**Kick-off: robot vacuum cleaner and mop with lidar, with its charging dock**

Our customer makes small drives and housings for appliance brands and has its own tool room and assembly lines. It now wants a complete robot to sell to those brands. It would rather make one piece many times than many pieces once.

**Volume and cost:** 100,000 a year; factory cost at most 75 euros for robot and dock, without adapter.

**The home**
- Body at most 380 mm across, bristles excepted; it must pass under furniture 105 mm off the floor.
- It crosses 20 mm sills and drives at 0.25 m/s or more.
- It feels a touch anywhere on its front half, and stops at stairs and when picked up, but not on a sill.

**Cleaning**
- 5000 Pa suction.
- At least 0.33 l of dust and 0.25 l of water; payload 0.4 kg.
- Dust and water are handled with the robot upright. Hair is removed from the main brush and front wheel without tools.
- Five lidar scans a second.

**Power and mass**
- 14.4 V, 90 W; at least 40 minutes at full power with a new battery.
- At most 3.2 kg dry, without dock.

**Dock**
- At most 150 mm wide, 170 mm deep and 110 mm high.
- It takes the customer's 20 V, 1 A adapter with a 5.5 x 2.1 mm barrel plug.

**Sister model:** a later version will back into an emptying station, and must share our tools. The station's port is 27 mm wide and 13 mm high, centred on the tail, with its lower edge 50 mm above the floor. Its charging contacts meet the body 18 degrees to each side of the tail, 57.5 mm up. In this version the port is closed.

**Standards:** IEC 60335-2-2 for the appliance; laser class 1 to IEC 60825-1.

**Design reasoning**

### What the home asks of the machine

Dry mass plus payload is 3.6 kg, or 35 N. A sill can put half of that on one tyre. At 0.3 m/s the loaded robot hits furniture with ½ × 3.6 × 0.3² = 0.16 J. Under 105 mm furniture, the lidar must see over the deck, so deck and turret share the height: the top plate ends at 75 mm and the turret at 94.5 mm.

### Dividing a 342 mm circle

| Choice | Taken | Alternative | Why it loses |
|---|---|---|---|
| Dust and water | One module, drawn out at the rear | A 79 x 128 mm bin lifted through the deck, with a separate tank | It needs an opening and a lid in the deck, and the water needs a second latch and seals |
| Battery | Eight 18650 cells, 5.2 Ah | Four cells, 2.6 Ah | 37 Wh / 90 W = 25 minutes |
| Wheel drive | Brushed motor, three spur stages, 59:1 | Brushless hub motor | It must give 0.58 Nm directly in an 18 mm wide wheel; the cost aim rules it out |
| Reduction | Three stages | The last two alone, 14.5:1 | 5200 / 14.5 = 359 rpm, or 1.2 m/s |
| Power to the lidar | Two coils and an optical link | Slip rings | 300 rpm is 18,000 turns an hour of rubbing |

The battery lies across the front, with the main board above it. The roller sits just behind the middle, between the wheels, and opens straight into the bin. The blower stands ahead of the roller, on the right.

### Crossing a sill without lifting the wheels

The bumper's lower edge arches to 21.5 mm. Behind it, a 30 degree ramp leads to the belly, 10 mm above the floor. The caster fork's cheeks continue the ramp down to 3.4 mm.

Each 66 mm wheel hangs on an arm that drops 25 degrees, or about 27 mm. Its spring pulls with 13.6 N on a 45 mm lever: 13.6 × 45 / 60 = 10 N at the tyre, falling to about 5 N at full drop. The two springs carry 20 N; the wheels' share of the weight must exceed that for the arms to rest on their upper stops. At the estimated 2.8 kg that is 73 %; the balance is still to be worked out. A switch trips only in the last 4 mm of drop, so a sill does not look like a lift.

### From carpet to filter

The roller's frame floats through 8 degrees about a pivot 48 mm ahead of the roller. Its outlet is a collar curved about that pivot, so it covers the fixed throat at every height. Soft foam seals the throat and the air duct to the module.

A 44 mm impeller at 40,000 rpm has a tip speed of 92 m/s. Half of ρu² is then about 5 kPa, so we buy a 60 W blower of that rating.

The bin lies between two linked water tanks. A pump feeds three drip holes above the cloth.

### What each drive must give

| Axis | Load | Motor and reducer |
|---|---|---|
| Wheel | Sill: 17.7 N × 33 mm = 0.58 Nm | 0.6 Nm peak, 0.25 Nm rated at 87 rpm; 6 W |
| Roller | 0.08 Nm, 4.2 N at the blades | 7.1:1, 1300 rpm; 11 W out of a 15 W motor |
| Side brush | 0.035 Nm | 29:1, 180 rpm; 0.7 W out of 1.5 W |
| Lidar | 4 mNm | Belt 5:1, 300 rpm; 0.13 W out of 0.4 W |
| Fan | 0.011 Nm | Direct; 46 W out of 60 W |

At 0.6 Nm, the last wheel stage carries 600 / 19.2 = 31 N per tooth. On the acetal pinion that is 31 / (4 × 0.8 × 0.32) = 30 MPa, under half of acetal's yield of about 65 MPa; tooth life is to be tested. The wheel overhangs its bushes, so 17.7 N at the tyre becomes 31 N on the front bush. The gear adds up to 23 N, which makes 54 / (6 × 3) = 3 MPa at a rubbing speed of 0.03 m/s.

The lidar turns on a 6804 bearing, whose 20 mm bore leaves room for the fixed coil.

The cost aim also shapes the gear cases. All four use the same axle, three share a motor pinion and first gear, and two share the step and brush gears.

### Pieces and how they are made

At 100,000 a year, hard tools pay for nearly every piece.

| Pieces | Material | Process | What it asks of the shape |
|---|---|---|---|
| Chassis, shell, bumper, turret guard | PC-ABS | Injection moulding | 0.6 degree draft; slides for grilles and windows |
| Tank, its top, channel cover, top plate, windows | PC | Injection moulding | Ridges along the tank's weld seams |
| Duct, frames, wheels, lidar housings, dock | ABS; V0 grade for the battery cover | Injection moulding | Walls near 2 mm, cored bosses |
| Wheel arms, roller gear case | PA6-GF30 | Injection moulding | Open tubs with flat lids |
| Gears | Acetal against PA6 | Injection moulding | Pin gates, thin webs |
| Tyre, side brush; roller blades | TPU; TPE | Overmoulding | Studs or sunk feet to grip |
| Axle, caster stem | C10C steel | Cold heading | Collars and heads raised by the blow |
| Bumper band, blower mount; fill plugs | EPDM; silicone | Compression moulding | Simple parting |
| Gaskets, flap, cloth | Foam, EPDM, felt | Die cutting | Constant thickness |
| Bumper leaves, contacts, charge plates | 301 steel, bronze, brass | Stamping | Bends in one strip |

Motors, blower, pump, battery, filter, ranging head, sensors, bearings, pins and screws are bought.

### Leads above the water

Most leads run just under the deck, some of them through two forks on the left and a trough on the duct's lid on the right. They have slack at the wheel arms and brush frame. The module's lead ends in the board's only 3-way plug, and the side brush has a different plug series, so neither the rear contacts' 20 V nor the side brush's supply can reach a sensor input by a swapped plug. The front charging plates' plug does match those of speaker and reset; only its short lead keeps it away from them, so it needs a different plug before release.

### Building and opening it

Gear cases are built on the bench. The chassis takes sensors, caster, side drive, brush module and throat, then wheels, blower, duct and board. The rear module slides in. The shell comes down with lidar and keys already plugged in, and eight screws from below hold it. The bumper follows, because its lip overlaps the deck; then battery, brushes and top plate.

The owner pinches two tabs to free the brush guard and roller, and pulls the caster roller out with its pin. Drive wheels need a workshop.

### Check against the brief

- **Height:** met, 94.5 mm under 105 mm.
- **Width:** met, 342 mm; 344 mm lengthwise over the rubber band, against 380 mm.
- **Sill:** to be tested. The peak torque exceeds the load by only 3 %; a 70:1 train would add 18 % and keep 0.25 m/s. Grip decides: a square edge met head-on needs a friction coefficient of tan 67° = 2.3, so the 1.2 mm tread must hook it or be deepened.
- **Speed:** met, 87 rpm × 207 mm = 0.30 m/s against 0.25 m/s.
- **Touch on the front half:** missed at the flanks and the turret. The bumper spans 186 degrees but only slides back and skews, so a purely sideways touch is not felt. Before the moulds are cut, its guide slots must let it give sideways too, with a further light barrier to sense that; the return springs and wider gaps to the chassis and the shell's deck are still to be designed. The turret guard is screwed fast above the bumper, so a low edge can jam it unfelt; it needs a sprung mount and a switch.
- **Stairs and pick-up:** to be tested; four cliff sensors and two drop switches.
- **Suction:** to be tested at the roller; the blower is rated at 5000 Pa.
- **Dust:** met, 79 × 128 × 38 mm = 0.38 l, less about 0.03 l for flap and channels, against 0.33 l.
- **Water:** met by volume, (39 + 30) cm² × 4.4 cm = 0.30 l against 0.25 l; what drains is to be tested.
- **Payload:** 0.4 kg is in every wheel load above; to be tested with the sill.
- **Upright emptying, hair without tools:** met. The side brush needs a screwdriver.
- **Scans:** met, 1500 / 5 = 300 rpm. The turret's four posts each hide at least 7 degrees.
- **Voltage:** met, 14.4 V.
- **Power:** to be tested. Nameplates add up to 89.9 W before the electronics, so the controller must throttle the blower whenever the total would pass 90 W.
- **Running time:** to be tested; 75 Wh / 90 W = 50 minutes nominal.
- **Mass:** to be weighed; estimated at 2.8 kg against 3.2 kg.
- **Dock:** met, 128 x 149 x 96 mm against 150 x 170 x 110 mm, with the barrel socket on its board.
- **Sister model:** missed in part. Port and rear contacts are in place, but the latch's room lies between port and bin; a passage to the bin still needs changes to the module's tools. Before release, the latch must make way, so that the passage is moulded in from the start and the port's cover seals it in this version; its course and the water it may cost have to be worked out. Neither this change nor the bumper's is in the model yet: it still has the latch between port and bin, and guide slots that don't let the bumper give sideways.
- **Standards:** to be tested; the ranging head is bought as laser class 1.
- **Cost:** not costed; a priced parts list must show 75 euros or less. Brushed motors and shared gears, pinions and axles serve it; left- and right-hand wheel arms, lids and housings work against it.

design.py (build123d, millimetres) builds the pieces and their assembly, and ends with product, the parts list, where each made piece names the folder of its shop programs. Its other words: bodies: what moves as one, the first standing still; joins: how the copies of a body hold; joints: a tree, each at 0 in the pose drawn; stops: copies that meet at the end of a range; couples: gears, screws, belts and cables; followers: pushed along until they touch; rolls: how it runs on the floor; springs: their two ends; cables: drawn only; order: each copy with the way it comes from, and how far; show: about six seconds of the product at work; along: threaded on before the wire is fixed; beside: lies by the product; bends: pressed aside as the other moves; limbs: a latch, tab or flap that bends as part of its piece; yearly: how many are made in a year; spec: the ratings, loads, sizes and flows of such a product; drives: what moves each axis; tools: tool points with their payload. Part 1 of 5:

FILE: design.py
"""Round robot vacuum and mop with lidar, and its charging dock. x is forward, y to the robot's left, z up."""

from functools import cache
from math import acos, atan2, cos, degrees, dist, hypot, pi, radians, sin, sqrt, tan

from build123d import *


# Mouldings and their screws
DRAFT = 0.6
WALL = 2.0
THIN = 1.8
LEAD_IN = 0.3
SIDES = (1, -1)  # left, right
SMALL_SCREW, SMALL_PILOT, SMALL_CLEAR = 2.2, 1.8, 2.4
LARGE_SCREW, LARGE_PILOT, LARGE_CLEAR = 2.9, 2.4, 3.2
DIRECTOR = (0.7, 0.4)  # foot and height of the ridge that melts in an ultrasonic weld

# Body
RADIUS = 171
HEIGHT = 94.5
BELLY, FLOOR, CHASSIS_FLOOR = 10, 12, 12.6
BELLY_RADIUS = 146
SKIRT_Z = 15.3
SHOULDER_RADIUS, SHOULDER_Z = 170.4, 72
RIM_RADIUS, RIM_Z = 168, 76
DECK_UNDER, DECK = 70.5, 73
PLATE_RADIUS, PLATE_TOP = 160, 75
SHELL_END_X = -20.8
LEDGE_RADIUS, LEDGE_Z = 152, 16.3
CHIN_RADIUS = 141  # foot of the 30 degree ramp that lifts the nose over a 20 mm sill
FRONT_WALL_RADIUS, FRONT_WALL_TOP = 160, 65
POST_TOP = 58
POSTS = [(x, s * y) for x, y in ((138, 54), (78, 90), (-61, 141), (-98, 124)) for s in SIDES]

# Exhaust grille; the same field lets the speaker out on the left
GRILLE_ANGLE, GRILLE_STEP, GRILLE_COLUMNS = 117, 2.7, 11
GRILLE_BANKS, GRILLE_PITCH, GRILLE_ROWS = (26, 48), 3.9, 5
SLOT_LENGTH, SLOT_LOW, SLOT_HIGH = 4.9, 1.3, 2.2
RESET_D = 3

# Bumper
BUMPER_END_X, BUMPER_Z, BUMPER_TRAVEL, BUMPER_WALL = -9, 14, 4, 2.5
BUMPER_BOSSES, BUMPER_BOSS_RADIUS, BUMPER_BOSS_TOP = (36, 54, 72), 166.4, 23
ARCH_Z, ARCH_BACK = 21.5, 4  # the arch in its lower edge clears sills and the dock's contacts
STRIP_TOP, STRIP_END_X = 16, 143
RUNNER_Y, RUNNER_Z, RUNNER_X, RUNNER = 27, 48, 153.5, (6, 2.2)  # two tongues carry its nose on the chassis' wall
END_RADIUS = 3
GUIDE_PIN, GUIDE_PIN_D = (12, 162), 4
BAND_ANGLE, BAND_Z, BAND_TOP, BAND_THICK = 72.5, 20, 28, 2.2
EYE_ANGLE, EYE_Z, EYE_WIDTH, EYE_HEIGHT = -79.3, 43, 14, 33
WINDOW_WIDTH, WINDOW_Z, WINDOW_HEIGHT = 70, 58, 14
FLAG_Y, FLAG_Z, FLAG_X, FLAG = 38, 62.1, 146.5, (6, 1.8)
LEAF_X, LEAF_Z, LEAF_THICK, LEAF_WIDTH, LEAF_PEG_Y, LEAF_SCREW_Y = 160.5, 40, 0.3, 12, 3.5, 8.5
LEAF_RUNS, LEAF_BENDS, LEAF_BEND_RADIUS = (12, 29, 3), (5, -45), 3

# Turret and keys
LIDAR_X = 14
TURRET_HALF, TURRET_SIDE_RADIUS, TURRET_CORNER_RADIUS = 35.5, 140, 17
WELL_GAP, WELL_FLOOR = 3.3, 69
SIGHT_Z, SIGHT_TOP = 77, 86.5
TURRET_BORE, TURRET_POST, TURRET_SCREW_RADIUS = 64.6, 4, 37.4
CAP_THICK, CAP_INSET = 0.8, 2.3
KEY_X, KEY_LENGTH, KEY_WIDTH, KEY_RIM = 107, 45, 22, 1.4
KEY_PITCH, KEY_ROCK, KEY_SWITCH, KEY_GAP = 18, 3.2, 2.1, 0.25
KEY_BOARD_Z, KEY_BOARD, KEY_SCREW_Y = 64.7, (34, 44), 17.5
PCB = 1.6

# Rear module
MODULE_FRONT, MODULE_HALF, MODULE_SEAM, MODULE_TOP = -66, 113, 50, 65
MODULE_RADIUS, KEEL_HALF, WING_Z = 170.7, 78, 17.5
MODULE_TRAVEL = 110
PARTITION = 1.6
BIN_HALF, BIN_REAR = 64, -147  # 0.4 l of dust
PUMP_ROOM, PUMP_AT = (-108, 85), (-89.5, 73.3)  # leaves 0.3 l of water
PUMP_Z, PUMP_LENGTH, NIPPLE_D, NIPPLE_PITCH, HOSE = 27, 30, 3, 8, (4.5, 2.5)
FEED_X, BALANCE_X, CHANNEL_Y, DRIPS = -76, -103, PUMP_AT[1], (-55, 0, 55)
POCKET_HALF, POCKET_TOP, LATCH_ROOM_HALF = 23, 40.5, 28
FOOT_HALF, SURROUND_RADIUS, SURROUND_TOP = 31, 171.2, 45
TOP_STEP_Z, TOP_STEP = 61, 0.5
PORT_HALF = 13.5
PAD_ANGLE, PAD_Z, PAD_SIZE, BEZEL_SIZE = 162, 57.5, (21, 4.6), (30, 11.6)
LATCH_X, LATCH_TRAVEL, LATCH_SPRING_X, LATCH_SEAT = -151.4, 3, -154.6, 30
LATCH_HOOK, LATCH_HALF, LATCH_OVERTRAVEL = (-153.9, 67.5), 7.8, 0.5
SHELL_CATCH_X = LATCH_HOOK[0] - LATCH_OVERTRAVEL
BAY_GASKET, BAY_GASKET_LAND = 3.6, 3  # soft open-cell foam, about 5 kPa when squeezed by a quarter: 6 N on the module
INLET_HALF, INLET_Z, INLET_TOP, FLAP_SWING = 35, 20, 37, 70
LID_Z, LID_HINGE, LID_SWING, FILTER_TOP, OUTLET_HALF = 53.8, (-62.6, 61), 100, 59, 48
LID_REAR, CATCH_X, CATCH_Y, CATCH_BARB_Y, CATCH_EDGE_X, CATCH_BEND = -142, -146.3, (-6, 27), (14, 20), -149, 3
CATCH_THICK = 2.4
FILTER_Z, PLEAT_PITCH, PREFILTER = 51.8, 2.4, 1  # 370 cm2 of pleats
FILLERS, VENTS = ([(x, s * y) for s in SIDES] for x, y in ((-90, 99), (-126, 88)))
FILL_D, VENT_D, VENT_THICK = 16, 8, 0.3
LEAD_X, LEAD_TURN, LEAD_END, LEAD_FLOOR = -157.5, (-147, 70), (-104, 70), 62  # dry groove for the rear pads' leads
MODULE_PLUG_Y, MODULE_PLUG = 75.3, (14, 6)
MOP_RADIUS, MOP_HALF, MOP_Z, MAGNET = 141, 104, 3.6, (6, 3)
MOP_FRONT, MOP_RAMP, CLOTH = -63, 30, 5
MOP_PEGS, MOP_MAGNETS = ([(-130, s * y) for s in SIDES] for y in (36, 20))

# Gear cases: heights are measured from the inside of the case's floor
CASE_DEPTH, TALL_CASE_DEPTH, MOTOR_SEAT, SCREW_SINK = 11, 16, 3.4, 0.5
PIN_D, PIN_LENGTH = 2, 16
AXLE_D, AXLE_HEX, AXLE_NOSE, AXLE_SHOULDER, AXLE_TAIL = 6, 5, -17.5, -5.5, 13.8
AXLE_COLLAR, AXLE_KNURL = (7.2, 0.1, 1.0), (1.5, 10)
BUSH_D, BUSH_LENGTH = 9, 3
SHIFT, BACKLASH, PRESSURE_ANGLE = 0.3, 0.16, 20  # shift and backlash in modules
# Toothings: module, teeth, profile shift
MOTOR_PINION, FIRST_WHEEL = (0.5, 11, SHIFT), (0.5, 45, -SHIFT)
FIRST_PINION, SECOND_WHEEL = (0.6, 13, SHIFT), (0.6, 51, -SHIFT)
SECOND_PINION, AXLE_WHEEL = (0.8, 13, SHIFT), (0.8, 48, -SHIFT)
ROLLER_PINION, IDLER = (0.6, 13, SHIFT / 2), (0.6, 21, -SHIFT / 2)
STEP_WHEEL, STEP_PINION, BRUSH_WHEEL = (0.6, 36, -SHIFT), (0.6, 14, SHIFT), (0.6, 36, -SHIFT)
# Stages from the output back to the motor: (wheel, pinion)
WHEEL_TRAIN = [(AXLE_WHEEL, SECOND_PINION), (SECOND_WHEEL, FIRST_PINION), (FIRST_WHEEL, MOTOR_PINION)]  # 59:1
ROLLER_TRAIN = [(BRUSH_WHEEL, STEP_PINION), (STEP_WHEEL, IDLER), (IDLER, ROLLER_PINION)]  # 7:1
SIDE_TRAIN = [(BRUSH_WHEEL, STEP_PINION), (STEP_WHEEL, FIRST_PINION), (FIRST_WHEEL, MOTOR_PINION)]  # 29:1
# Can motors: diameter, length, nose diameter, shaft, screw, screw pitch
WHEEL_MOTOR = (24.4, 31, 6.4, 2, 3, 17)  # frame size 370
ROLLER_MOTOR = (27.7, 38, 10, 2.3, 2.5, 16)  # frame size 385
SIDE_MOTOR = (24.4, 18.5, 6.4, 2, 2, 16)  # frame size 310
LIDAR_MOTOR = (24.4, 12.5, 6.4, 2, 2, 16)  # frame size 300

# Drive wheels
WHEEL_X, WHEEL_RADIUS, WHEEL_Y, WHEEL_WIDTH, RIM_OUTER = -8, 33, 114, 18, 29.6
ARM_Y, ARM_SLOPE, ARM_DROP = 125.8, 9, 25
SADDLE_Z, ARM_PIVOT_X, PIVOT_D, PIVOT_LENGTH, PIVOT_Y = 20, 52, 4, 60, 83.3
WELL_X, WELL_Y, MOTOR_BAY = (-44.5, 65), (103.5, 141.6), (26.3, 85)
HUMP_TOP, ROOF_TOP = 69.3, 59.5
HUMP_STEP = (-40, 130, 51.6)  # the rear corner is stepped down for the exhaust duct
HOUSING_SCREWS = [(-51, 110), (-51, 132), (71.5, 120)]
HOOK, ANCHOR_X, SPRING_Y = (59, 65), -36, 138.3
STOP_PEG_D, STOP_PEG_REACH = 5, 31
TRIP_PEG, TRIP_PEG_D, TRIP_PEG_Y = (61.6, 62.8), 3.4, 125.5  # on the spring's post; it presses the drop switch in the last 4 mm of the drop
SWITCH_AT, SWITCH, SWITCH_HOLES = (36.2, 127.4), (6.5, 12.8, 5.8), (2, 8)
SWITCH_TIP_X, SWITCH_STROKE = 43.9, 3.5

# Caster
CASTER_X, CASTER_TRAIL, CASTER_RADIUS, CASTER_WIDTH = 128, 7, 11, 18
CASTER_WELL_D, CASTER_ROOF, CASTER_BOSS_TOP, STEM_D, FORK_ROOF = 43, 29, 39, 4, 23

# Main brush
ROLLER_X, ROLLER_RADIUS, ROLLER_Y, CORE_D = -32, 19, (-86.5, 77.3), 22
TROUGH_HALF, TROUGH_Z, TROUGH_TOP, TROUGH_Y = 21.5, 7, 41, (-95, 80.2)
ROLLER_CASE_Y, ROLLER_SLOPE = 83.8, 28
FRAME_PIVOT_X, FRAME_STOP_X, FRAME_SINK, FRAME_LIFT, FRAME_PEG_D = 16, -8, 1, 7, 4
SWEEP_RADIUS, SWEEP_GAP, COLLAR_HALF, COLLAR_TOP = 76.5, 0.35, 39, 40.5
THROAT_X, THROAT_HALF, THROAT_Z, THROAT_TOP, GASKET = -63.3, 42.4, 15.6, 48, 4
DOG_FLATS, DOG_CROWN, DOG_HALF, ROLLER_TILT = 13, -11, 3.2, 10.5
FRAME_BOSSES = [(-10.5, 12.5), (22, -7.5)]
CHEVRON = 4
GUARD_HOOKS = [(1, -52), (1, 52), (-1, -62), (-1, 52)]  # front or rear, and y; the wrong way round, one meets the frame's collar
GUARD_Z, CATCH_Z, LIP_X = 5, (17, 18.6), -51
LIP_TABS, LIP_TAB = range(-75, 66, 28), 8
BRUSH_OPENING = (-62, -3)

# Side brush
SIDE_AT, SIDE_CASE_Z, SIDE_HEADING = (94, -106), 24, 48
SIDE_EARS = [(50, 17), (-19.5, -5)]
BRUSH_HEADING, BRUSH_ARM, BRUSH_OFFSET, BRUSH_ARM_Z = -106, 36, 21.5, 6.6
TUFT_LENGTH, TUFT_DROOP, TUFT_GRIP, TUFT_D, TUFT_FAN = 49, 10, 5, 2.6, (1.8, 6)
TUFT_Z, TUFT_BEND = 6.1, 3.35

# Lidar
LIDAR_FLOOR, LIDAR_RIM, LIDAR_BASE_RADIUS = 54, 64.8, 35.8
LIDAR_LUGS, LIDAR_LUG_RADIUS = (40, 140, -140, -40), 52
LIDAR_MOTOR_ANGLE, LIDAR_MOTOR_REACH = 65, 48
BEARING_Z, BELT_Z, BELT_D, DISC_PITCH_RADIUS, PULLEY_PITCH_RADIUS = 57, 61.5, 2, 27.5, 5.5
DISC_TOP, COVER_RADIUS, COVER_TOP, COVER_SEAT, BEAM_Z = 66.3, 30.5, 90.5, 86.4, 81.5
COVER_SCREWS, COVER_SCREW_RADIUS = (75, 180, 285), 24
TEETH_RADIUS, ANGLE_SENSOR = 21.25, 45
TOOTH_PITCH, TOOTH, INDEX_TOOTH = 24, 12, 5  # degrees; the one narrow tooth marks the scan's zero
OPTICS_PEGS, OPTICS_SCREWS = [(6, s * 12) for s in SIDES], [(-13, s * 16.5) for s in SIDES]

# Air path, battery, board and sensors
FAN_AT, FAN_Z, FAN_TOP, FAN_EYE = (31, -51.5), 15, 49.2, 24
FAN_MOTOR_D = 42
FAN_WELL = [(-2.5, -19), (-2.5, -91.8), (20, -91.8), (20, -79.7), (61.5, -79.7), (61.5, -19)]
DUCT_Z, DUCT_TOP, DUCT_WALL, DUCT_MOUTH_X = 52, 65.2, 1.6, THROAT_X
DUCT_SCREWS, DUCT_PRESSERS = [(56.5, -23.7), (56.5, -75)], [(-50, 30), (-50, -40), (-10, -85)]
BATTERY_X, BATTERY, BATTERY_ROOF = 84.6, (37, 134, 37), 50  # eight 18650 cells
COVER_SCREW, COVER_EAR = (BATTERY_X, 75), 16
BATTERY_SOCKET_AT, BATTERY_SOCKET, BATTERY_SOCKET_Z = (BATTERY_X, 47), (19, 5.6), 46.5  # under the main board; the pack mates one way round only
BATTERY_PAD, BATTERY_PAD_Y, BATTERY_PAD_SINK = (18, 16, 2), 56, 0.4
EXHAUST_X, EXHAUST_END = (-65.3, -40.6), -122
FAN_LEAD_X, FAN_LEAD_Z = 43, 51.3
WIRE_FORKS, WIRE_FORK_Z, WIRE_TROUGH_X, WIRE_TROUGH_Y = [(26, 70), (48, 70)], (60, 66), (-59.5, -45), (-98.6, -85.4)
BOARD_Z, BOARD_SCREWS = 56, [(x, s * y) for x, y in ((73, 56), (130, 15)) for s in SIDES]
BOARD_PROPS = [(122, s * 33.5) for s in SIDES]  # take the push on the front plugs
CLIFF, CLIFF_Z, SIDE_CLIFF_Z = (8, 16, 7), 15, 18.5
CLIFF_AT, SIDE_CLIFF_AT = ([(x, s * y) for s in SIDES] for x, y in ((135, 36), (18, 148.5)))  # the side pair is beyond the reach of the brush's arms
CHARGE_X, CHARGE_Y, CHARGE_PLATE = 119, 40, (18, 16, 0.4)
CHARGE_Z, CHARGE_WAY = 13.6, (106.5, 156, 18.6)  # channels in the belly for the dock's contacts
CHARGE_LEAD_X, CHARGE_LEAD = 139, 20  # where their lead-in begins, and its angle
RESET_POST_Y, RESET_SWITCH, WALL_SENSOR_Z = -156.5, (6, 4), EYE_Z - 15
SPEAKER_AT, SPEAKER_D = (-79, 133), 20

# Dock: its own x runs back from the tower's face
DOCK_AT = (381, -11)
DOCK_HALF, DOCK_DEPTH, DOCK_HEIGHT, DOCK_CORNER = 64, 53, 96, 22
RAMP_X, RAMP_Z, RAMP_EDGE, TONGUE_TOP, TONGUE_X, TONGUE_Y = -96, 0.6, 2, 11, -78, (27, 53)
TROUGH_END_X = -16
DOCK_WINDOW_X, DOCK_WINDOW_Z, DOCK_WINDOW_TOP = 28, 12.5, 93.5
JACK_X, JACK_Z, JACK_Y = 37, 14.5, -49  # barrel socket 5.5 x 2.1
LAMP_AT = (32, -17)
CONTACT_X, CONTACT_TOP, PLUNGER, COLLAR_HEIGHT = -58, 18.5, (16, 8), 0.6
LEVER_REACH, LEVER_Z, LEVER_WIDTH, LEVER_PIN = 50, 7.8, 6, (2.2, 12)  # each contact rocks on a lever
BAFFLE_X, BAFFLE_HALF, BAFFLE_Z = (4.5, 6.7), 6.3, 54  # parts the two homing beams, which overlap by 2 degrees to each side
SOLE_Z, SOLE_TOP = 1, 2.8
DOCK_POSTS, DOCK_POST_TOP = [(22, s * 33) for s in SIDES], 82
DOCK_SCREWS = [(-32, s * 48.5) for s in SIDES]
DOCK_FEET = [(x, s * y) for x, y in ((-76, 41), (40, 40)) for s in SIDES]
DOCK_BOARD_X, DOCK_BOARD, DOCK_BOARD_Z, DOCK_BOARD_FOOT = 45.1, (36, 88), 5.8, 24


# ---------------------------------------------------------------- outlines and features

def polar(radius, angle, about=(0, 0)):
    return about[0] + radius * cos(radians(angle)), about[1] + radius * sin(radians(angle))


def swung(point, angle, about=(0, 0)):
    x, y = point[0] - about[0], point[1] - about[1]
    return polar(hypot(x, y), degrees(atan2(y, x)) + angle, about)


def radial(angle):
    """A plane that faces outward at this bearing: its y is the height, its z the radius."""
    return Plane((0, 0, 0), x_dir=(*polar(1, angle + 90), 0), z_dir=(*polar(1, angle), 0))


FRONT, REAR, RIGHT = radial(0), radial(180), radial(-90)
ACROSS = Plane((0, 0, 0), x_dir=(1, 0, 0), z_dir=(0, -1, 0))  # sketch in x and z; its z is -y


def outline(points, corner=0):
    if sum(a[0] * b[1] - b[0] * a[1] for a, b in zip(points, [*points[1:], points[0]])) < 0:
        points = points[::-1]
    face = Face(Wire.make_polygon(points))
    return face.fillet_2d(corner, face.vertices()) if corner else face


def rect(x0, x1, y0, y1, corner=0):
    return outline([(x0, y0), (x1, y0), (x1, y1), (x0, y1)], corner)


def patch(at, length, width, corner=0):
    return rect(at[0] - length / 2, at[0] + length / 2, at[1] - width / 2, at[1] + width / 2, corner)


def disc(at, d):
    return Face(Wire.make_circle(d / 2, Plane((*at, 0))))


def hull(circles):
    """The outline of a band laid anticlockwise round circles (x, y, radius)."""
    pairs = list(zip(circles, [*circles[1:], circles[0]]))
    ways = [degrees(atan2(b[1] - a[1], b[0] - a[0]) - acos((a[2] - b[2]) / dist(a[:2], b[:2]))) for a, b in pairs]
    edges = []
    for k, (a, b) in enumerate(pairs):
        turn = (ways[k] - ways[k - 1]) % 360
        edges.append(Edge.make_three_point_arc(*(polar(a[2], ways[k - 1] + f * turn, a) for f in (0, 0.5, 1))))
        edges.append(Edge.make_line(polar(a[2], ways[k], a), polar(b[2], ways[k], b)))
    return Face(Wire(edges))


def link(a, b, width):
    return hull([(*a, width / 2), (*b, width / 2)])


def oval(at, length, width):
    """A slot along x, or along y if it is wider than long."""
    dx, dy = max(length - width, 0) / 2, max(width - length, 0) / 2
    return link((at[0] - dx, at[1] - dy), (at[0] + dx, at[1] + dy), min(length, width))


def squircle(grow, at=(0, 0)):
    """The turret's bowed square, grown all round."""
    back, span = TURRET_SIDE_RADIUS - TURRET_HALF, TURRET_SIDE_RADIUS - TURRET_CORNER_RADIUS
    c = (sqrt(2 * span**2 - back**2) - back) / 2
    x, y = polar(TURRET_SIDE_RADIUS + grow, degrees(atan2(c, c + back)), (-back, 0))
    arcs = [[(x, -y), (TURRET_HALF + grow, 0), (x, y)], [(x, y), polar(TURRET_CORNER_RADIUS + grow, 45, (c, c)), (y, x)]]
    return Face(Wire([Edge.make_three_point_arc(*(swung(p, a) for p in arc)) for a in range(0, 360, 90) for arc in arcs])).moved(Location(at))


def hexagon(flats):
    return outline([polar(flats / sqrt(3), a) for a in range(0, 360, 60)])


def merged(first, *others):
    return first.fuse(*others).clean().faces()[0]


def faces_of(outlines):
    return [f for o in (outlines if isinstance(outlines, list) else [outlines]) for f in o.faces()]


def prism(face, z0, z1, draft=DRAFT, on=Plane.XY):
    """An outline drawn from z0 to z1; the draft narrows it on the way."""
    body = Solid.extrude(face.faces()[0].moved(Location((0, 0, z0))), (0, 0, z1 - z0))
    if draft:
        walls = [f for f in body.faces() if abs(f.normal_at().Z) < 0.5]
        body = body.draft(walls, Plane((0, 0, z0), z_dir=(0, 0, z1 - z0)), draft)
    return body.moved(on.location)


def turned(profile, at=(0, 0), on=Plane.XY):
    """A profile of (radius, height) points revolved about an upright axis."""
    section = Face(Wire.make_polygon([(-r, 0, z) for r, z in profile]))
    return Solid.revolve(section, 360, Axis.Z).moved(on.location * Location(at))


def pad(outlines, z0, z1, draft=DRAFT, on=Plane.XY):
    """Extrudes outlines from their root z0 to their tip z1."""
    add([prism(f, z0, z1, draft, on) for f in faces_of(outlines)])


def pocket(outlines, z0, z1, draft=DRAFT, on=Plane.XY):
    """Sinks outlines from their mouth z0 to their floor z1."""
    add([prism(f, z0, z1, draft, on) for f in faces_of(outlines)], mode=Mode.SUBTRACT)


def trim(face, z0, z1, draft=DRAFT, on=Plane.XY):
    add(prism(face, z0, z1, draft, on), mode=Mode.INTERSECT)


def bosses(places, d, z0, z1, on=Plane.XY):
    pad([disc(p, d) for p in places], z0, z1, on=on)


def holes(places, d, z0, z1, lead=LEAD_IN, on=Plane.XY):
    """Pin holes from the mouth z0 to z1, with a lead-in."""
    mouth = [(d / 2 + lead, z0), (d / 2, z0 + (lead if z1 > z0 else -lead))] if lead else [(d / 2, z0)]
    add([turned([(0, z0), *mouth, (d / 2, z1), (0, z1)], p, on) for p in places], mode=Mode.SUBTRACT)


def lathe(profile, at=(0, 0), mode=Mode.ADD, on=Plane.XY):
    add(turned(profile, at, on), mode=mode)


def directors(seams, z, way):
    """An energy director along each seam, which points up or down from the face at z."""
    (foot, height), up, ridges = DIRECTOR, Vector(0, 0, way), []
    for a, b in ((Vector(*a, z), Vector(*b, z)) for seam in seams for a, b in zip(seam, seam[1:])):
        along = (b - a).normalized()
        start, side = a - along * foot / 4, along.cross(up) * foot / 2
        section = [start - side - up * 0.1, start + side - up * 0.1, start + side, start + up * height, start - side]
        ridges.append(Solid.extrude(Face(Wire.make_polygon(section)), b + along * foot / 4 - start))
    add(ridges)


def slope(height):
    """How far a drafted wall leans over this height."""
    return height * tan(radians(DRAFT))


def wall_radius(z):
    return RADIUS - (RADIUS - SHOULDER_RADIUS) * (z - BUMPER_Z) / (SHOULDER_Z - BUMPER_Z)


def under_nose(z0, z1, back):
    """The room between two heights under the plane of the nose's ramp, set back by this much."""
    x = lambda z: CHIN_RADIUS - back + (z - BELLY) * (LEDGE_RADIUS - CHIN_RADIUS) / (LEDGE_Z - BELLY)
    return prism(outline([(x(z0), z0), (180, z0), (180, z1), (x(z1), z1)]), -110, 110, 0, ACROSS)


def rounded_end(x, way):
    """What a blend takes off the upper corner where the rim ends."""
    corner = rect(x - way, x + way * END_RADIUS, RIM_Z - END_RADIUS, RIM_Z + 1) - disc((x + way * (END_RADIUS - 0.2), RIM_Z - END_RADIUS), 2 * END_RADIUS + 0.2)
    return prism(corner, -180, 180, 0, ACROSS)


def around(radius, bearings, about=(0, 0)):
    return [polar(radius, a, about) for a in bearings]


def both(bearings):
    return [s * a for a in bearings for s in SIDES]


def other_hand(part):
    with BuildPart() as twin:
        add(part)
        mirror(about=Plane.XZ, mode=Mode.REPLACE)
    return twin.part


# ---------------------------------------------------------------- shell, bumper, turret and keys

LIDAR_AT, KEY_AT = (LIDAR_X, 0), (KEY_X, 0)
LIDAR_SCREWS = around(LIDAR_LUG_RADIUS, LIDAR_LUGS, LIDAR_AT)
CORNERS = (45, 135, 225, 315)
KEY_SCREWS = [(KEY_X, s * KEY_SCREW_Y) for s in SIDES]
STRIP_SCREWS = around(BUMPER_BOSS_RADIUS, both(BUMPER_BOSSES))


def vent(at, length, high):
    """A slot with bowed ends."""
    (x, y), run = at, length / 2 - 0.35 * high
    ends = [Edge.make_three_point_arc((x + s * run, y - s * high / 2), (x + s * length / 2, y), (x + s * run, y + s * high / 2)) for s in SIDES]
    return Face(Wire([*ends, Edge.make_line(ends[0] @ 1, ends[1] @ 0), Edge.make_line(ends[1] @ 1, ends[0] @ 0)]))


def grille(side):
    """Staggered slots that widen toward the middle, and on the right the reset hole; seen along y, the way their slide draws."""
    slots, half = [], (GRILLE_COLUMNS - 1) / 2
    seen = lambda step: polar(1, GRILLE_ANGLE - step * GRILLE_STEP)
    for bank in GRILLE_BANKS:
        for row in range(GRILLE_ROWS):
            reset_row = side < 0 and bank == GRILLE_BANKS[1] and row == 1
            for k in range(GRILLE_COLUMNS - row % 2 - 2 * reset_row):
                step = k - half + row % 2 / 2
                high = SLOT_HIGH - (SLOT_HIGH - SLOT_LOW) * min(abs(step) / (half - 1), 1)
                slots.append(vent((RADIUS * seen(step)[0], bank + row * GRILLE_PITCH), SLOT_LENGTH * seen(step)[1], high))
            if reset_row:
                slots.append(disc(RESET_AT, RESET_D))
    return slots


RESET_AT = (polar(RADIUS, GRILLE_ANGLE - (GRILLE_COLUMNS - 1) / 2 * GRILLE_STEP)[0], GRILLE_BANKS[1] + GRILLE_PITCH)


def module_mouth():
    return outline([(-MODULE_HALF - 1, 0), (MODULE_HALF + 1, 0), (MODULE_HALF + 0.3, MODULE_TOP + 0.3), (-MODULE_HALF - 0.3, MODULE_TOP + 0.3)], 3)


SHELL_INSIDE = [(0, DECK_UNDER), (SHOULDER_RADIUS - 3.5, DECK_UNDER), (SHOULDER_RADIUS - WALL, DECK_UNDER - 1.5), (RADIUS - WALL, SKIRT_Z)]


def make_upper_shell():
    with BuildPart() as shell:
        lathe([*SHELL_INSIDE, (RADIUS, SKIRT_Z), (SHOULDER_RADIUS, SHOULDER_Z), (RIM_RADIUS, RIM_Z), (166, RIM_Z), (164.6, DECK), (0, DECK)])
        trim(rect(-180, SHELL_END_X, -180, 180), SKIRT_Z, RIM_Z + 1)
        add(rounded_end(SHELL_END_X - slope(DECK - SKIRT_Z), -1) & prism(rect(-60, 0, -180, 180), DECK + 0.5, HEIGHT, 0), mode=Mode.SUBTRACT)
        pad(disc((-BUMPER_TRAVEL, 0), 332.6) & rect(SHELL_END_X - 2, 180, -180, 180), DECK_UNDER, DECK, 0)
        # skirt that meets the chassis' front wall, open for the sensors
        skirt = turned([(157.9, DECK_UNDER), (158.1, FRONT_WALL_TOP), (159.5, FRONT_WALL_TOP), (159.7, DECK_UNDER)])
        add([skirt & prism(rect(-28, 180, s * 46, s * 180), DECK_UNDER, 60) for s in SIDES])
        # mouth of the module bay, guide ribs and the latch's catch
        pocket(module_mouth(), 100, 180, 0, REAR)
        pad([rect(-135, -72, y - 0.7, y + 0.7) for y in both((30, 75))], DECK_UNDER, MODULE_TOP + 0.3)
        pad(rect(SHELL_CATCH_X - 1.7, SHELL_CATCH_X, -14, 14), DECK_UNDER, MODULE_TOP + 0.3)
        pad([patch(p, 10, 1.3) for p in DUCT_PRESSERS], DECK_UNDER, DUCT_TOP + DUCT_WALL + 0.1)  # hold the duct on the blower's seal
        pad([patch((SWITCH_AT[0], s * SWITCH_AT[1]), 10, 1.3) for s in SIDES], DECK_UNDER, ROOF_TOP + SWITCH[2] + 0.1)  # keep the drop switches on their pegs
        pad([link(polar(112, a), polar(152, a), 1.3) for a in both((45, 62, 90))], DECK_UNDER, DECK_UNDER - 0.9)
        for side in SIDES:
            pocket(grille(side), -side * RADIUS, -side * (MODULE_HALF + 7), 0, ACROSS)
        # turret well
        pad(squircle(WELL_GAP + THIN, LIDAR_AT), DECK_UNDER, WELL_FLOOR - THIN)
        pocket(squircle(WELL_GAP, LIDAR_AT), DECK, WELL_FLOOR)
        holes([LIDAR_AT], TURRET_BORE + 1, WELL_FLOOR, 60, 0)
        holes(around(TURRET_SCREW_RADIUS, CORNERS, LIDAR_AT), SMALL_CLEAR, WELL_FLOOR, 60, 0)
        pocket(oval(KEY_AT, KEY_LENGTH + 0.2, KEY_WIDTH + 0.2), DECK, DECK_UNDER, 0)
        # bosses for the chassis, the lidar and the key board
        bosses(POSTS, 6.4, DECK_UNDER, POST_TOP)
        holes(POSTS, LARGE_PILOT, POST_TOP, DECK_UNDER)
        for places, z in ((LIDAR_SCREWS, LIDAR_RIM), (KEY_SCREWS, KEY_BOARD_Z + PCB)):
            bosses(places, 5, DECK_UNDER, z)
            holes(places, SMALL_PILOT, z, DECK - 0.6)
    return shell.part


def make_top_plate():
    with BuildPart() as plate:
        lathe([(0, DECK), (PLATE_RADIUS, DECK), (PLATE_RADIUS, DECK + 0.7), (PLATE_RADIUS - 2.6, PLATE_TOP), (0, PLATE_TOP)])
        pocket([squircle(WELL_GAP, LIDAR_AT), oval(KEY_AT, KEY_LENGTH + 0.2, KEY_WIDTH + 0.2)], PLATE_TOP, DECK, 0)
        pocket(squircle(WELL_GAP + 0.8, LIDAR_AT), PLATE_TOP, PLATE_TOP - 1, 45)
    return plate.part


def make_key_rim():
    with BuildPart() as rim:
        pad(oval(KEY_AT, KEY_LENGTH + 4, KEY_WIDTH + 4), DECK_UNDER, DECK_UNDER - 1.2)
        pad(oval(KEY_AT, KEY_LENGTH, KEY_WIDTH), DECK_UNDER, PLATE_TOP + 0.1)
        chamfer(rim.faces().sort_by(Axis.Z)[-1].edges(), 0.3)
        pocket(oval(KEY_AT, KEY_LENGTH - 2 * KEY_RIM, KEY_WIDTH - 2 * KEY_RIM), DECK_UNDER - 1.2, PLATE_TOP + 0.1)
    return rim.part


KEY_FOOT, KEY_SPRING, KEY_SPRING_Y = DECK_UNDER - 2.5, (27, 1.1, 1), 10.9


def make_key():
    """A dished cap that hangs on two leaf springs and rocks onto either switch."""
    length, width = KEY_LENGTH - 2 * KEY_RIM - 0.8, KEY_WIDTH - 2 * KEY_RIM - 0.5
    with BuildPart() as key:
        pad(oval(KEY_AT, length, width), KEY_FOOT, PLATE_TOP - 0.1)
        pocket(oval(KEY_AT, length - 0.8, width - 0.8), PLATE_TOP - 0.1, PLATE_TOP - 0.8, 78)
        leaves = merged(patch(KEY_AT, 2, 2 * KEY_SPRING_Y), *(patch((KEY_X, s * KEY_SPRING_Y), *KEY_SPRING[:2]) for s in SIDES))
        pad(leaves, KEY_FOOT, KEY_FOOT + KEY_SPRING[2])
        pad([patch((KEY_X + end * (KEY_SPRING[0] / 2 + 0.8), s * (KEY_SPRING_Y + 0.7)), 3.6, 2.6) for s in SIDES for end in SIDES], KEY_FOOT, DECK_UNDER - 1.2)
        pocket(oval(KEY_AT, length - 2.6, width - 2.6), KEY_FOOT, DECK)
        bosses([(KEY_X + s * KEY_PITCH / 2, 0) for s in SIDES], 2.4, DECK, KEY_BOARD_Z + PCB + KEY_SWITCH + KEY_GAP)
    return key.part


def make_turret_guard():
    roof = HEIGHT - CAP_THICK
    with BuildPart() as guard:
        pad(squircle(1), SIGHT_Z, WELL_FLOOR)
        pad(squircle(0), SIGHT_TOP, HEIGHT - 1.5)
        pad(squircle(-slope(6.5)), HEIGHT - 1.5, HEIGHT - 0.2, 42)
        posts = [patch(polar(TURRET_HALF - 2.5, a), *((4, TURRET_POST) if a % 180 == 0 else (TURRET_POST, 4)), 0.8) for a in range(0, 360, 90)]
        pad(posts, SIGHT_Z, SIGHT_TOP, 0)
        pocket(disc((0, 0), TURRET_BORE), WELL_FLOOR, roof - 1.7)
        pocket(squircle(0.1 - CAP_INSET), HEIGHT, roof, 0)
        # corners cored from above and below, and four screw bosses
        screws = around(TURRET_SCREW_RADIUS, CORNERS)
        diagonals = merged(link((-40, -40), (40, 40), 24), link((-40, 40), (40, -40), 24)) - disc((0, 0), TURRET_BORE + 2.6)
        pocket([f & squircle(-CAP_INSET - 0.3) for f in diagonals.faces()], roof, SIGHT_TOP + THIN)
        pocket([(f & squircle(-0.6)) - [link(polar(30, a), polar(45, a), 4.6) for a in CORNERS] for f in diagonals.faces()], WELL_FLOOR, SIGHT_Z - THIN)
        pocket([disc(p, SMALL_PILOT + 0.1) for p in screws], WELL_FLOOR, SIGHT_Z - 1.5, 0.8)
    return guard.part


def make_turret_cap():
    with BuildPart() as cap:
        pad(squircle(-CAP_INSET), 0, CAP_THICK, 0)
    return cap.part


def bumper_skin(outer, inner):
    """A sleeve that follows the side wall, between two depths below its face."""
    return turned([(wall_radius(z) - depth, z) for depth, z in ((inner, BUMPER_Z), (outer, BUMPER_Z), (outer, SHOULDER_Z), (inner, SHOULDER_Z))])


EYE_X = polar(RADIUS - 1.5, EYE_ANGLE)[0]
BUMPER_INSIDE = [(164.6, DECK + 0.45), (167, DECK + 0.3), (SHOULDER_RADIUS - BUMPER_WALL, DECK_UNDER), (RADIUS - BUMPER_WALL, BUMPER_Z)]


def bumper_arch():
    return under_nose(BUMPER_Z, ARCH_Z, ARCH_BACK)


def make_bumper():
    with BuildPart() as bumper:
        lathe([(RADIUS, BUMPER_Z), (SHOULDER_RADIUS, SHOULDER_Z), (RIM_RADIUS, RIM_Z), (165.8, RIM_Z), (164.6, DECK + 1.5), *BUMPER_INSIDE])
        trim(rect(BUMPER_END_X, 180, -180, 180), BUMPER_Z, RIM_Z + 1)
        add(rounded_end(BUMPER_END_X + slope(DECK - BUMPER_Z), 1) & prism(rect(-60, 0, -180, 180), DECK + 0.6, HEIGHT, 0), mode=Mode.SUBTRACT)
        pad([link(p, polar(BUMPER_BOSS_RADIUS + 1.4, a), 4.6) for p, a in zip(STRIP_SCREWS, both(BUMPER_BOSSES))], BUMPER_BOSS_TOP, STRIP_TOP)
        holes(STRIP_SCREWS, SMALL_PILOT, STRIP_TOP, BUMPER_BOSS_TOP - 1)
        pad([patch((s * FLAG_Y, FLAG_Z), *FLAG) for s in SIDES], 165, FLAG_X, on=FRONT)  # flags for the light barriers, flat so that they may stray sideways
        pad([patch((s * RUNNER_Y, RUNNER_Z + RUNNER[1] / 2 - 0.06), *RUNNER) for s in SIDES], 167, RUNNER_X, on=FRONT)
        add(bumper_arch(), mode=Mode.SUBTRACT)
        pocket(oval((0, WINDOW_Z), WINDOW_WIDTH, WINDOW_HEIGHT), 160, RADIUS + 1, 0, FRONT)
        pocket(oval((EYE_X, EYE_Z), EYE_WIDTH - 0.2, EYE_HEIGHT), RADIUS + 1, RADIUS - 10, 0, RIGHT)
        pocket(oval((0, EYE_Z), EYE_WIDTH + 7, EYE_HEIGHT + 7), RADIUS + 0.5, RADIUS - 1.6, 60, radial(EYE_ANGLE))
    return bumper.part


def make_bumper_window():
    with BuildPart() as window:
        add(bumper_skin(0, BUMPER_WALL))
        trim(oval((0, WINDOW_Z), WINDOW_WIDTH - 0.1, WINDOW_HEIGHT - 0.1), 150, RADIUS + 1, 0, FRONT)
    return window.part


def make_bumper_band():
    with BuildPart() as band:
        low, high = wall_radius(BAND_Z), wall_radius(BAND_TOP)
        with BuildSketch(Plane.XZ.rotated((0, 0, -BAND_ANGLE))):
            Polygon((low, BAND_Z), (low + BAND_THICK - 0.6, BAND_Z), (low + BAND_THICK, BAND_Z + 0.8), (high + BAND_THICK, BAND_TOP - 0.8),
                    (high + BAND_THICK - 0.6, BAND_TOP), (high, BAND_TOP), align=None)
        revolve(revolution_arc=2 * BAND_ANGLE)
        add(bumper_arch(), mode=Mode.SUBTRACT)
    return band.part


def make_bumper_strip():
    """One on each side reaches under the chassis' ledge."""
    inner, outer = LEDGE_RADIUS + BUMPER_TRAVEL + 0.6, RADIUS - BUMPER_WALL - 0.15
    with BuildPart() as strip:
        lathe([(inner, BUMPER_Z), (outer, BUMPER_Z), (outer, STRIP_TOP), (inner, STRIP_TOP)])
        trim(rect(BUMPER_END_X + 1, STRIP_END_X, 72, 180), BUMPER_Z, STRIP_TOP, 0)
        x, y = GUIDE_PIN
        pocket(link((x + 0.2, y), (x + BUMPER_TRAVEL - 0.2, y), GUIDE_PIN_D + 0.4), STRIP_TOP, BUMPER_Z, 0)
        holes(around(BUMPER_BOSS_RADIUS, BUMPER_BOSSES), SMALL_CLEAR, STRIP_TOP, BUMPER_Z, 0)
    return strip.part


# ---------------------------------------------------------------- rear module: dust bin between two water tanks

ROOM_FRONT, ROOM_HALF = MODULE_FRONT - THIN, MODULE_HALF - THIN
LID_HALF = BIN_HALF - 0.7
LID_OPENING = (LID_REAR + 4.4, MODULE_FRONT - 6, BIN_HALF - 6)
BEZEL_SEAT = MODULE_RADIUS - 0.95
PAD_Y = polar(BEZEL_SEAT, PAD_ANGLE)[1]
PLUG_NOTCH = patch((MODULE_FRONT - 1, MODULE_PLUG_Y), 6, MODULE_PLUG[0] + 0.2)
PORT = rect(-175, -165, -PORT_HALF, PORT_HALF)
BIN = rect(BIN_REAR, ROOM_FRONT, -BIN_HALF, BIN_HALF, 1)
NIPPLES = [(PUMP_AT[0] + s * NIPPLE_PITCH / 2, CHANNEL_Y) for s in SIDES]  # to the drip holes, from the tanks
LEAD_WELLS = [(LEAD_X, s * PAD_Y) for s in SIDES]
CATCH_NOTCH = merged(rect(CATCH_EDGE_X, BIN_REAR + 1, CATCH_BARB_Y[0] - 0.7, CATCH_Y[1]), rect(LATCH_HOOK[0], BIN_REAR + 1, CATCH_BARB_Y[1] + 0.6, CATCH_Y[1] + 0.5))


def module_rooms():
    """Plans of the right tank, the left tank, the pump's dry room and the latch's room."""
    rear, inner, near = BIN_REAR - PARTITION, BIN_HALF + PARTITION, LATCH_ROOM_HALF + PARTITION
    tail = [(ROOM_FRONT, ROOM_HALF), (-180, ROOM_HALF), (-180, near), (rear, near), (rear, inner)]
    x, y = PUMP_ROOM[0] - PARTITION, PUMP_ROOM[1] + PARTITION
    return [outline([(a, -b) for a, b in [*tail, (ROOM_FRONT, inner)]], 1), outline([*tail, (x, inner), (x, y), (ROOM_FRONT, y)], 1),
            rect(PUMP_ROOM[0], ROOM_FRONT, inner, PUMP_ROOM[1], 1), rect(-180, rear, -LATCH_ROOM_HALF, LATCH_ROOM_HALF, 1)]


def channels(width):
    """One channel feeds the drip holes, the other ties the two tanks to the pump."""
    return [merged(link((FEED_X, DRIPS[0]), (FEED_X, CHANNEL_Y), width), link((FEED_X, CHANNEL_Y), NIPPLES[0], width)),
            merged(link((BALANCE_X, -CHANNEL_Y), (BALANCE_X, CHANNEL_Y), width), link(NIPPLES[1], (BALANCE_X - 15, CHANNEL_Y), width))]


def lead_groove(width):
    """Leads the rear pads' cores over the water to the pump's room."""
    way = [LEAD_WELLS[1], LEAD_WELLS[0], LEAD_TURN, LEAD_END]
    return [link(a, b, width) for a, b in zip(way, way[1:])]


def tank_seams():
    """The middle lines of the walls round the bin and the two tanks, along which the top is welded."""
    front, side, rim = MODULE_FRONT - THIN / 2, MODULE_HALF - THIN / 2, MODULE_RADIUS - WALL / 2
    rear, inner, near = BIN_REAR - PARTITION / 2, BIN_HALF + PARTITION / 2, LATCH_ROOM_HALF + PARTITION / 2
    x, y = PUMP_ROOM[0] - PARTITION / 2, PUMP_ROOM[1] + PARTITION / 2
    first, last = (degrees(acos(across / rim)) + 90 for across in (side, near))
    tail = [(front, side), *around(rim, [first + (last - first) * k / 10 for k in range(11)]), (rear, near)]
    return [tail, handed(tail, -1), [(front, inner), (rear, inner), (rear, -inner), (front, -inner)], [(front, inner), (front, -side)], [(x, inner), (x, y), (front, y), (front, side)]]


def channel_seams():
    """A closed line round each water channel."""
    w, y = 2.4, CHANNEL_Y
    feed = [(FEED_X - w, DRIPS[0] - w), (FEED_X + w, DRIPS[0] - w), (FEED_X + w, y + w), (NIPPLES[0][0] - w, y + w), (NIPPLES[0][0] - w, y - w), (FEED_X - w, y - w)]
    balance = [(BALANCE_X - w, -y - w), (BALANCE_X + w, -y - w), (BALANCE_X + w, y - w), (NIPPLES[1][0] + w, y - w), (NIPPLES[1][0] + w, y + w),
               (BALANCE_X - 15 - w, y + w), (BALANCE_X - 15 - w, y - w), (BALANCE_X - w, y - w)]
    return [line + line[:1] for line in (feed, balance)]

def make_tank():
    low = MODULE_RADIUS - slope(MODULE_SEAM - WING_Z)
    wings = lambda half, z: [prism(rect(-190, 0, s * half, s * 130), 0, z) for s in SIDES]
    inside = turned([(0, FLOOR), (BELLY_RADIUS - 0.3, FLOOR), (low - WALL, WING_Z + 1.5), (MODULE_RADIUS - WALL, MODULE_SEAM), (0, MODULE_SEAM)])
    inside = inside.cut(*wings(KEEL_HALF - WALL, WING_Z + WALL))
    *wet, latch_room = module_rooms()
    with BuildPart() as tank:
        lathe([(0, BELLY), (BELLY_RADIUS, BELLY), (low, WING_Z), (MODULE_RADIUS, MODULE_SEAM), (0, MODULE_SEAM)])
        pad(disc((0, 0), 2 * SURROUND_RADIUS) & rect(-180, -140, -FOOT_HALF, FOOT_HALF), SURROUND_TOP, BELLY)  # the finger pocket's surround, down to the foot
        trim(rect(-180, MODULE_FRONT, -MODULE_HALF, MODULE_HALF, 2), MODULE_SEAM, 0)
        add([prism(room, MODULE_SEAM, BELLY) & inside for room in (*wet, BIN)], mode=Mode.SUBTRACT)
        pocket(latch_room & disc((0, 0), 2 * (MODULE_RADIUS - WALL)), MODULE_SEAM, WING_Z)
        # the ribbed foot and the finger pocket
        cells = [rect(x0, x1, y - 6.7, y + 6.7) & disc((0, 0), 2 * (low - THIN)) for x0, x1 in ((-180, -159.5), (-158, -149)) for y in both((7.4, 22.2))]
        pocket(cells, BELLY, WING_Z - THIN)
        pocket(rect(-POCKET_HALF, POCKET_HALF, WING_Z + 0.3, POCKET_TOP, 1), 175, 160, 0, REAR)
        # latch guides and spring peg, pump cradle, water channels, mop sockets, dirt inlet
        pad([rect(LATCH_X - 2, LATCH_X - 0.2, s * 24.5, s * (LATCH_ROOM_HALF + 0.5)) for s in SIDES], WING_Z, POCKET_TOP)
        bosses([(LATCH_SPRING_X, 0)], 3, WING_Z, WING_Z + 3)
        pad([patch((PUMP_AT[0] + s * 8.5, PUMP_AT[1] + 2), 2.2, 8) for s in SIDES], FLOOR, PUMP_Z + PUMP_LENGTH / 2)
        add(wings(KEEL_HALF, WING_Z), mode=Mode.SUBTRACT)
        pad(channels(6.4), FLOOR, FLOOR + 2.6)
        bosses(NIPPLES, NIPPLE_D + 0.1, FLOOR + 2.6, FLOOR + 9)
        pocket(channels(3), BELLY, FLOOR + 1)
        holes(NIPPLES, 1.4, FLOOR + 1, FLOOR + 9, 0)
        holes([(BALANCE_X, -CHANNEL_Y), (BALANCE_X - 15, CHANNEL_Y)], 2.4, FLOOR + 1, FLOOR + 9, 0)
        bosses(MOP_PEGS, 7.6, FLOOR, FLOOR + 5.6)
        holes(MOP_PEGS, 4, BELLY, FLOOR + 4, 0.5)
        bosses(MOP_MAGNETS, MAGNET[0] + 3.6, FLOOR, BELLY + MAGNET[1] + THIN)
        holes(MOP_MAGNETS, MAGNET[0] + 0.1, BELLY, BELLY + MAGNET[1])
        pocket(rect(-INLET_HALF, INLET_HALF, INLET_Z, INLET_TOP, 3), MODULE_FRONT + 1, MODULE_FRONT - 4, 0, FRONT)
        pocket(PLUG_NOTCH, MODULE_SEAM, MODULE_SEAM - MODULE_PLUG[1])
    return tank.part


def make_tank_top():
    roof, (hinge_x, hinge_z) = MODULE_TOP - THIN, LID_HINGE
    with BuildPart() as top:
        pad(disc((0, 0), 2 * MODULE_RADIUS) & rect(-180, MODULE_FRONT, -MODULE_HALF, MODULE_HALF, 2), MODULE_SEAM, MODULE_TOP)
        fillet([e for e in top.faces().sort_by(Axis.Z)[-1].edges() if e.geom_type == GeomType.LINE and abs(e.center().Y) > 100], 2.4)
        lathe([(MODULE_RADIUS - TOP_STEP, TOP_STEP_Z), (RADIUS + 1, TOP_STEP_Z), (RADIUS + 1, MODULE_TOP), (MODULE_RADIUS - TOP_STEP - 0.05, MODULE_TOP)], mode=Mode.SUBTRACT)
        pocket([room & disc((0, 0), 2 * (MODULE_RADIUS - WALL)) for room in module_rooms()], MODULE_SEAM, roof)
        pocket(PORT, MODULE_SEAM, roof)
        # the leads' groove with a well behind each pad
        pad(merged(*lead_groove(5.6)), roof, LEAD_FLOOR - 1.4)
        bosses(LEAD_WELLS, 7.8, roof, PAD_Z - 3.2)
        pocket(merged(*lead_groove(2.8)), MODULE_TOP, LEAD_FLOOR)
        pocket([disc(p, 4.4) for p in LEAD_WELLS], MODULE_TOP, PAD_Z - 1.6)
        pocket(oval((LEAD_END[0] - 1, LEAD_END[1]), 4.6, 2.4), LEAD_FLOOR, LEAD_FLOOR - 2, 0)
        for side in SIDES:
            pocket(oval((0, PAD_Z), BEZEL_SIZE[0] + 0.1, BEZEL_SIZE[1] + 0.1), 175, BEZEL_SEAT, 0, radial(side * PAD_ANGLE))
            holes([(side * PAD_Y, PAD_Z)], 2, RADIUS, 157, 0, REAR)
        # seat, lugs and catch of the filter lid, the latch's slot, and a filler and a vent for each tank
        pocket(rect(BIN_REAR + 0.2, -60, 0.2 - BIN_HALF, BIN_HALF - 0.2, 2), MODULE_TOP, MODULE_SEAM + THIN)
        pocket(rect(*LID_OPENING[:2], -LID_OPENING[2], LID_OPENING[2], 3), MODULE_SEAM + THIN, MODULE_SEAM, 0)
        tongue_plan = lambda inset: rect(BIN_REAR + inset, ROOM_FRONT - inset, inset - BIN_HALF, BIN_HALF - inset, 2.6 - inset)
        pad(tongue_plan(0.1) - tongue_plan(1.3), MODULE_SEAM, MODULE_SEAM - 1.5)  # locates it for welding
        lug = merged(disc(LID_HINGE, 6), rect(MODULE_FRONT - 1, hinge_x, hinge_z - 3, hinge_z + 3))
        for side in SIDES:
            pad(lug, side * (BIN_HALF - 0.2), side * (BIN_HALF + 2.8), 0, ACROSS)
        holes([LID_HINGE], PIN_D + 0.2, -BIN_HALF - 4, BIN_HALF + 4, 0, ACROSS)
        pocket(CATCH_NOTCH, MODULE_TOP, FILTER_TOP)
        pocket(rect(LATCH_HOOK[0] - 0.1, LATCH_X + 1.95, -LATCH_HALF - 0.1, LATCH_HALF + 0.1), MODULE_TOP, roof, 0)
        bosses(FILLERS, FILL_D + 9.6, roof, roof - 1.5)
        pocket([disc(p, FILL_D + 5.4) for p in FILLERS], MODULE_TOP, MODULE_TOP - 1.5)
        holes(FILLERS, FILL_D, MODULE_TOP - 1.5, MODULE_SEAM)
        holes(VENTS, VENT_D + 0.4, MODULE_TOP, MODULE_TOP - VENT_THICK, 0)
        holes(VENTS, 2, MODULE_TOP, roof, 0)
        directors(tank_seams(), MODULE_SEAM, -1)
    return top.part


def make_lead_cover():
    with BuildPart() as cover:
        pad(merged(*lead_groove(2.7), *(disc(p, 4.3) for p in LEAD_WELLS)), 0, 1.5, 0)
    return cover.part


def make_port_cover():
    """Blanks the port that the self-emptying model uses."""
    with BuildPart() as cover:
        pad(rect(0.2 - PORT_HALF, PORT_HALF - 0.2, MODULE_SEAM + 0.03, MODULE_TOP - THIN - 0.03, 1), MODULE_RADIUS - 0.7, 160.6, on=REAR)
        pocket(rect(1.4 - PORT_HALF, PORT_HALF - 1.4, MODULE_SEAM + 1.2, MODULE_TOP - 3, 1), MODULE_RADIUS - 0.7, 162, on=REAR)
        pad(rect(-9, 9, 57, 58.4), 162, 164.5, on=REAR)
    return cover.part


def make_pad_bezel():
    with BuildPart() as bezel:
        pad(oval((0, 0), *BEZEL_SIZE), 0, 1.4)
        pocket(oval((0, 0), PAD_SIZE[0] + 0.2, PAD_SIZE[1] + 0.2), 1.4, 1, 0)
        holes([(0, 0)], 1.6, 1, 0, 0)
    return bezel.part


def make_rear_pad():
    with BuildPart() as contact:
        pad(oval((0, 0), *PAD_SIZE), 0, 1, 0)
    return contact.part


PADDLE_ROOT, PADDLE_TIP, PADDLE_HALF = (LATCH_X, 40), (-164, 24), 22


def make_latch():
    """Pressing the ribbed paddle down draws the hook from behind the shell's catch."""
    back, face, roof = LATCH_X, LATCH_X + 2, MODULE_TOP - THIN
    root, tip = PADDLE_ROOT, PADDLE_TIP
    with BuildPart() as latch:
        pad(rect(back, face, -26.5, 26.5), root[1], WING_Z + LATCH_TRAVEL)
        pad(rect(back, face, -11, 11), root[1], roof)
        # two fins carry the hook, whose 35 degree ramp dives under the shell
        (hook_x, hook_top), fin_foot = LATCH_HOOK, root[1] - 3.8
        fins = merged(rect(back + 0.1, face - 0.05, -LATCH_HALF, LATCH_HALF), *(rect(hook_x, face - 1, s * (LATCH_HALF - 2.6), s * LATCH_HALF) for s in SIDES))
        ramp = outline([(hook_x - 1, fin_foot), (face, fin_foot), (face, MODULE_TOP - 0.2), (hook_x + 0.7, hook_top), (hook_x - 1, hook_top)])
        above = outline([(hook_x, fin_foot), (back + 0.5, root[1] - 0.7), (face, root[1] + 1), (face, hook_top), (hook_x, hook_top)])
        add(prism(fins, fin_foot, hook_top + 1) & prism(ramp & above, -10, 10, 0, ACROSS))
        steps = [(tip[0] + (root[0] - tip[0]) * f, tip[1] + (root[1] - tip[1]) * f) for f in (0.15, 0.35, 0.55, 0.75)]
        ribs = [p for x, z in steps for p in ((x, z), (x + 0.05, z + 1.1), (x + 0.87, z + 1.1))]
        pad(outline([tip, *ribs, root, (back + 1, root[1]), (back + 1, root[1] - 1.8), (tip[0] + 1.6, tip[1] - 1), (tip[0], tip[1] - 1)]), -PADDLE_HALF, PADDLE_HALF, 0, ACROSS)
        under = outline([(back + 0.5, root[1] - 0.7), (tip[0], tip[1] - 0.5), (tip[0], 0), (back + 0.5, 0)])
        add(prism(rect(LATCH_SPRING_X - 2.4, back + 0.4, -1.6, 1.6), root[1], LATCH_SEAT) & prism(under, -5, 5, 0, ACROSS))  # spring seat
        bosses([(LATCH_SPRING_X, 0)], 3, LATCH_SEAT, LATCH_SEAT - 2.5)
    return latch.part


# ---------------------------------------------------------------- side brush

TUFT_PLACE = Pos(BRUSH_ARM, BRUSH_OFFSET, TUFT_Z) * Rot(0, 90 + TUFT_DROOP, 0)
TUFT_SPINE = [(0, 0), (-TUFT_BEND / 2, 0.65 * TUFT_LENGTH), (-TUFT_BEND, TUFT_LENGTH)]
ARMS = (0, 120, 240)


def make_bristle_tuft():
    with BuildPart() as tuft:
        pad(disc((0, 0), TUFT_D), 0, -TUFT_GRIP, 0)
        for (bent, along), (thick, wide) in zip(TUFT_SPINE, ((TUFT_D, TUFT_D), (TUFT_D - 0.4, TUFT_D + 1.2), TUFT_FAN)):
            with BuildSketch(Plane((bent, 0, along))):
                Ellipse(wide / 2, thick / 2, rotation=90) if along else Circle(thick / 2).rotate(Axis.Z, 90)
        loft(ruled=True)
    return tuft.part


def make_side_brush():
    nose, shoulder = SIDE_CASE_Z + AXLE_NOSE, SIDE_CASE_Z + AXLE_SHOULDER
    arm = [(8, 2), (22, BRUSH_OFFSET - 3), (BRUSH_ARM, BRUSH_OFFSET - 2.5), (BRUSH_ARM, BRUSH_OFFSET + 2.5), (19.5, BRUSH_OFFSET + 2), (3, 7)]
    with BuildPart() as brush:
        lathe([(0, 2.6), (9, 2.6), (12, TUFT_Z - 1.5), (12.1, TUFT_Z), (12, BRUSH_ARM_Z + 2.3), (5.2, BRUSH_ARM_Z + 2.3), (5, shoulder), (0, shoulder)])
        for z in (TUFT_Z - 2.1, BRUSH_ARM_Z + 2.3):
            pad([outline([swung(p, a) for p in arm]) for a in ARMS], TUFT_Z, z, 2)
        pocket(hexagon(AXLE_HEX + 0.3), shoulder, nose)
        pocket(disc((0, 0), 6), 2.6, nose - 1.6)
        holes([(0, 0)], 2.7, nose, 0, 0)
        add([Rot(0, 0, a) * TUFT_PLACE * make_bristle_tuft() for a in ARMS], mode=Mode.SUBTRACT)
    return brush.part


# ---------------------------------------------------------------- dock

CONTACTS = [(CONTACT_X, s * CHARGE_Y) for s in SIDES]
CONTACT_THICK, CONTACT_WIDTH, CONTACT_FLAT, CONTACT_BEND, CONTACT_ANGLE, CONTACT_LEG = 0.3, 6, 2, 6, 45, 3.2
CONTACT_SLOT = (1, 2.8)
CONTACT_SWING = 90 - degrees(acos((LEVER_Z - SOLE_TOP) / (LEVER_REACH + PLUNGER[0] / 2)))  # until the lever's nose lies on the sole


def tower(inset):
    return rect(inset, DOCK_DEPTH - inset, inset - DOCK_HALF, DOCK_HALF - inset, DOCK_CORNER - inset)


def tongue(side, z, x, inner, outer, flare, corner):
    """One level of a contact tongue: round at its nose, flaring into the tower at its root."""
    points = [(x, inner), (DOCK_CORNER, inner), (DOCK_CORNER, flare), (10, flare - 0.3 * (flare - outer) - 0.05), (-6, outer), (x, outer)]
    face = outline([(a, side * b) for a, b in points])
    return face.fillet_2d(corner, [v for v in face.vertices() if v.X < x + 1]).moved(Location((0, 0, z)))


def under_dock(inset):
    """The plan of the hollow that the sole closes."""
    legs = [rect(RAMP_X + 9 + inset, 25, s * (26 + inset), s * (58.5 - inset), 14 - inset) for s in SIDES]
    return merged(tower(WALL + inset), *legs)
